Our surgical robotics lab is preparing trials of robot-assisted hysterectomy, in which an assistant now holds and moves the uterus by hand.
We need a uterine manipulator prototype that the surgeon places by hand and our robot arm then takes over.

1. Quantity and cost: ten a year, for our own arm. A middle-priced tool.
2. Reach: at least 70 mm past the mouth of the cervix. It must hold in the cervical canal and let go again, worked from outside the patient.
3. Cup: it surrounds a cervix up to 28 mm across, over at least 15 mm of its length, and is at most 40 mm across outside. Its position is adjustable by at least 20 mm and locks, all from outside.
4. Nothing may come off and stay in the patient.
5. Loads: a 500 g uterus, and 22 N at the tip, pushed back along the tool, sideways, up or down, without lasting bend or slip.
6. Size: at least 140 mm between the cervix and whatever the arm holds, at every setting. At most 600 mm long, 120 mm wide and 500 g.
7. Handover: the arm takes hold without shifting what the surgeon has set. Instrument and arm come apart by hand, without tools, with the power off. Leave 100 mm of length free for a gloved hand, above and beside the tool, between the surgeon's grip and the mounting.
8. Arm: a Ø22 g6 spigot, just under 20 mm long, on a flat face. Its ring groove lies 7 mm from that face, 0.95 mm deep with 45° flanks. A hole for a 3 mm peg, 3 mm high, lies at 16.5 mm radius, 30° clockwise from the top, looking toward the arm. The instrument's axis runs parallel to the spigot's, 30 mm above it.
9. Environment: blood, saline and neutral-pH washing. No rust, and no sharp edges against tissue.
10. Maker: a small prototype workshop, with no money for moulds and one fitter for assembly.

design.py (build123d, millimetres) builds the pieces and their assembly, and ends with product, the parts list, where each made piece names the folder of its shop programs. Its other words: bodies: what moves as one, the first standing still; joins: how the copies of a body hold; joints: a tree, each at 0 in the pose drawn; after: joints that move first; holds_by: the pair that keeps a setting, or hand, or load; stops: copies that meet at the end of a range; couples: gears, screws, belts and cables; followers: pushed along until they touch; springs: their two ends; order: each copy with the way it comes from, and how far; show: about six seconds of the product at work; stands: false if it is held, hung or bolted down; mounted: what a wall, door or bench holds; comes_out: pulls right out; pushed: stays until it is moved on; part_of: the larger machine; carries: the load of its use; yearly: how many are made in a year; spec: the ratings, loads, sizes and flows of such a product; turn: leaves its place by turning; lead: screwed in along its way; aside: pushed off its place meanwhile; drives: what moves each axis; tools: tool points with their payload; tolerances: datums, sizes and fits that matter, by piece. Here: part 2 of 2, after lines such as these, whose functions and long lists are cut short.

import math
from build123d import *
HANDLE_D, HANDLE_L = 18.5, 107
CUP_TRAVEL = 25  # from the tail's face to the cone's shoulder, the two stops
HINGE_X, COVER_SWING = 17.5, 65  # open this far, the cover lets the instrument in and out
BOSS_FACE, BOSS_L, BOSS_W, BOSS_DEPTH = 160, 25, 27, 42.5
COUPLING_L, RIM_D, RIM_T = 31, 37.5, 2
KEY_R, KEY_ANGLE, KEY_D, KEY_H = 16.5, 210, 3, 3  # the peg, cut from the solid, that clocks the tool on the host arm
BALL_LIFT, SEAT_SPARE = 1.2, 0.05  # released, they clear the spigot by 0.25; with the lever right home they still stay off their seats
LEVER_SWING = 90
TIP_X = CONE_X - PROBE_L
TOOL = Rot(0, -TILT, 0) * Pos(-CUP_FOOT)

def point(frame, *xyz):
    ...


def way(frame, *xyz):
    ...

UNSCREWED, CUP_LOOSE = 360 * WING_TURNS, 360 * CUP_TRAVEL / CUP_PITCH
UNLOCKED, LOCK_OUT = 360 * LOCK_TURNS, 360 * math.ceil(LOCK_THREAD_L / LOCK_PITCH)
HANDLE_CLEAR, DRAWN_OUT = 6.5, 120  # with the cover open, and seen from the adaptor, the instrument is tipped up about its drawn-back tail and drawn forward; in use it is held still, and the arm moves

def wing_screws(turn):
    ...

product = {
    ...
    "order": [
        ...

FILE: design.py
        {"put": ["@cover"], "from": way(TOOL, 0, 0, 1), "travel": 25},  # its wing screws go on undone, and are tightened last
        {"put": ["Hollow pin-1"], "from": way(TOOL, 0, 1, 0), "travel": 15},
        {"put": ["Wave washer-1", "Wave washer-2"], "from": way(TOOL, 1, 0, 0), "travel": 15},
        {"put": ["Hinge screw-1"], "from": way(TOOL, 0, -1, 0), "travel": 25},
    ],
    "show": [
        {"move": {**wing_screws(UNSCREWED), "coupling lever": LEVER_SWING}, "seconds": 0.8},
        {"move": {"cover": COVER_SWING, **{f"ball {n}": BALL_LIFT for n in (1, 2, 3)}}, "seconds": 0.5},
        {"move": {"instrument.turn": HANDLE_CLEAR}, "seconds": 0.3},
        {"move": {"instrument.slide": DRAWN_OUT, "lock screw": UNLOCKED}, "seconds": 0.7},
        {"move": {"rod.turn": 360}, "seconds": 0.6},
        {"move": {"rod.slide": CUP_TRAVEL}, "seconds": 0.7},
        {"move": {"lock screw": 0}, "seconds": 0.4},
        {"move": {"instrument.slide": 0}, "seconds": 0.7},
        {"move": {"instrument.turn": 0}, "seconds": 0.4},
        {"move": {"cover": 0}, "seconds": 0.5},
        {"move": wing_screws(0), "seconds": 0.8},
        {"move": {"coupling lever": 0}, "seconds": 0.6},
    ],
    "carries": [{"on": ["Cone-1"], "newtons": 4.9}],  # a uterus of 500 g: a tenth of yield in the trough, and the cone sags about 2 mm
    "spec": {
        "grams": 400,
        "size": [BOSS_FACE + COUPLING_L + KEY_H - TIP_X, HANDLE_L, None],
        # The tip gives 20 mm up or down and 12 sideways, and the tool buckles only near 200 N.
        "loads": [{"on": "Cone-1", "newtons": 22, "way": way(TOOL, *w), "at": point(TOOL, TIP_X, 0, 0)} for w in ((1, 0, 0), (0, 1, 0), (0, 0, 1), (0, 0, -1))],
    },
}
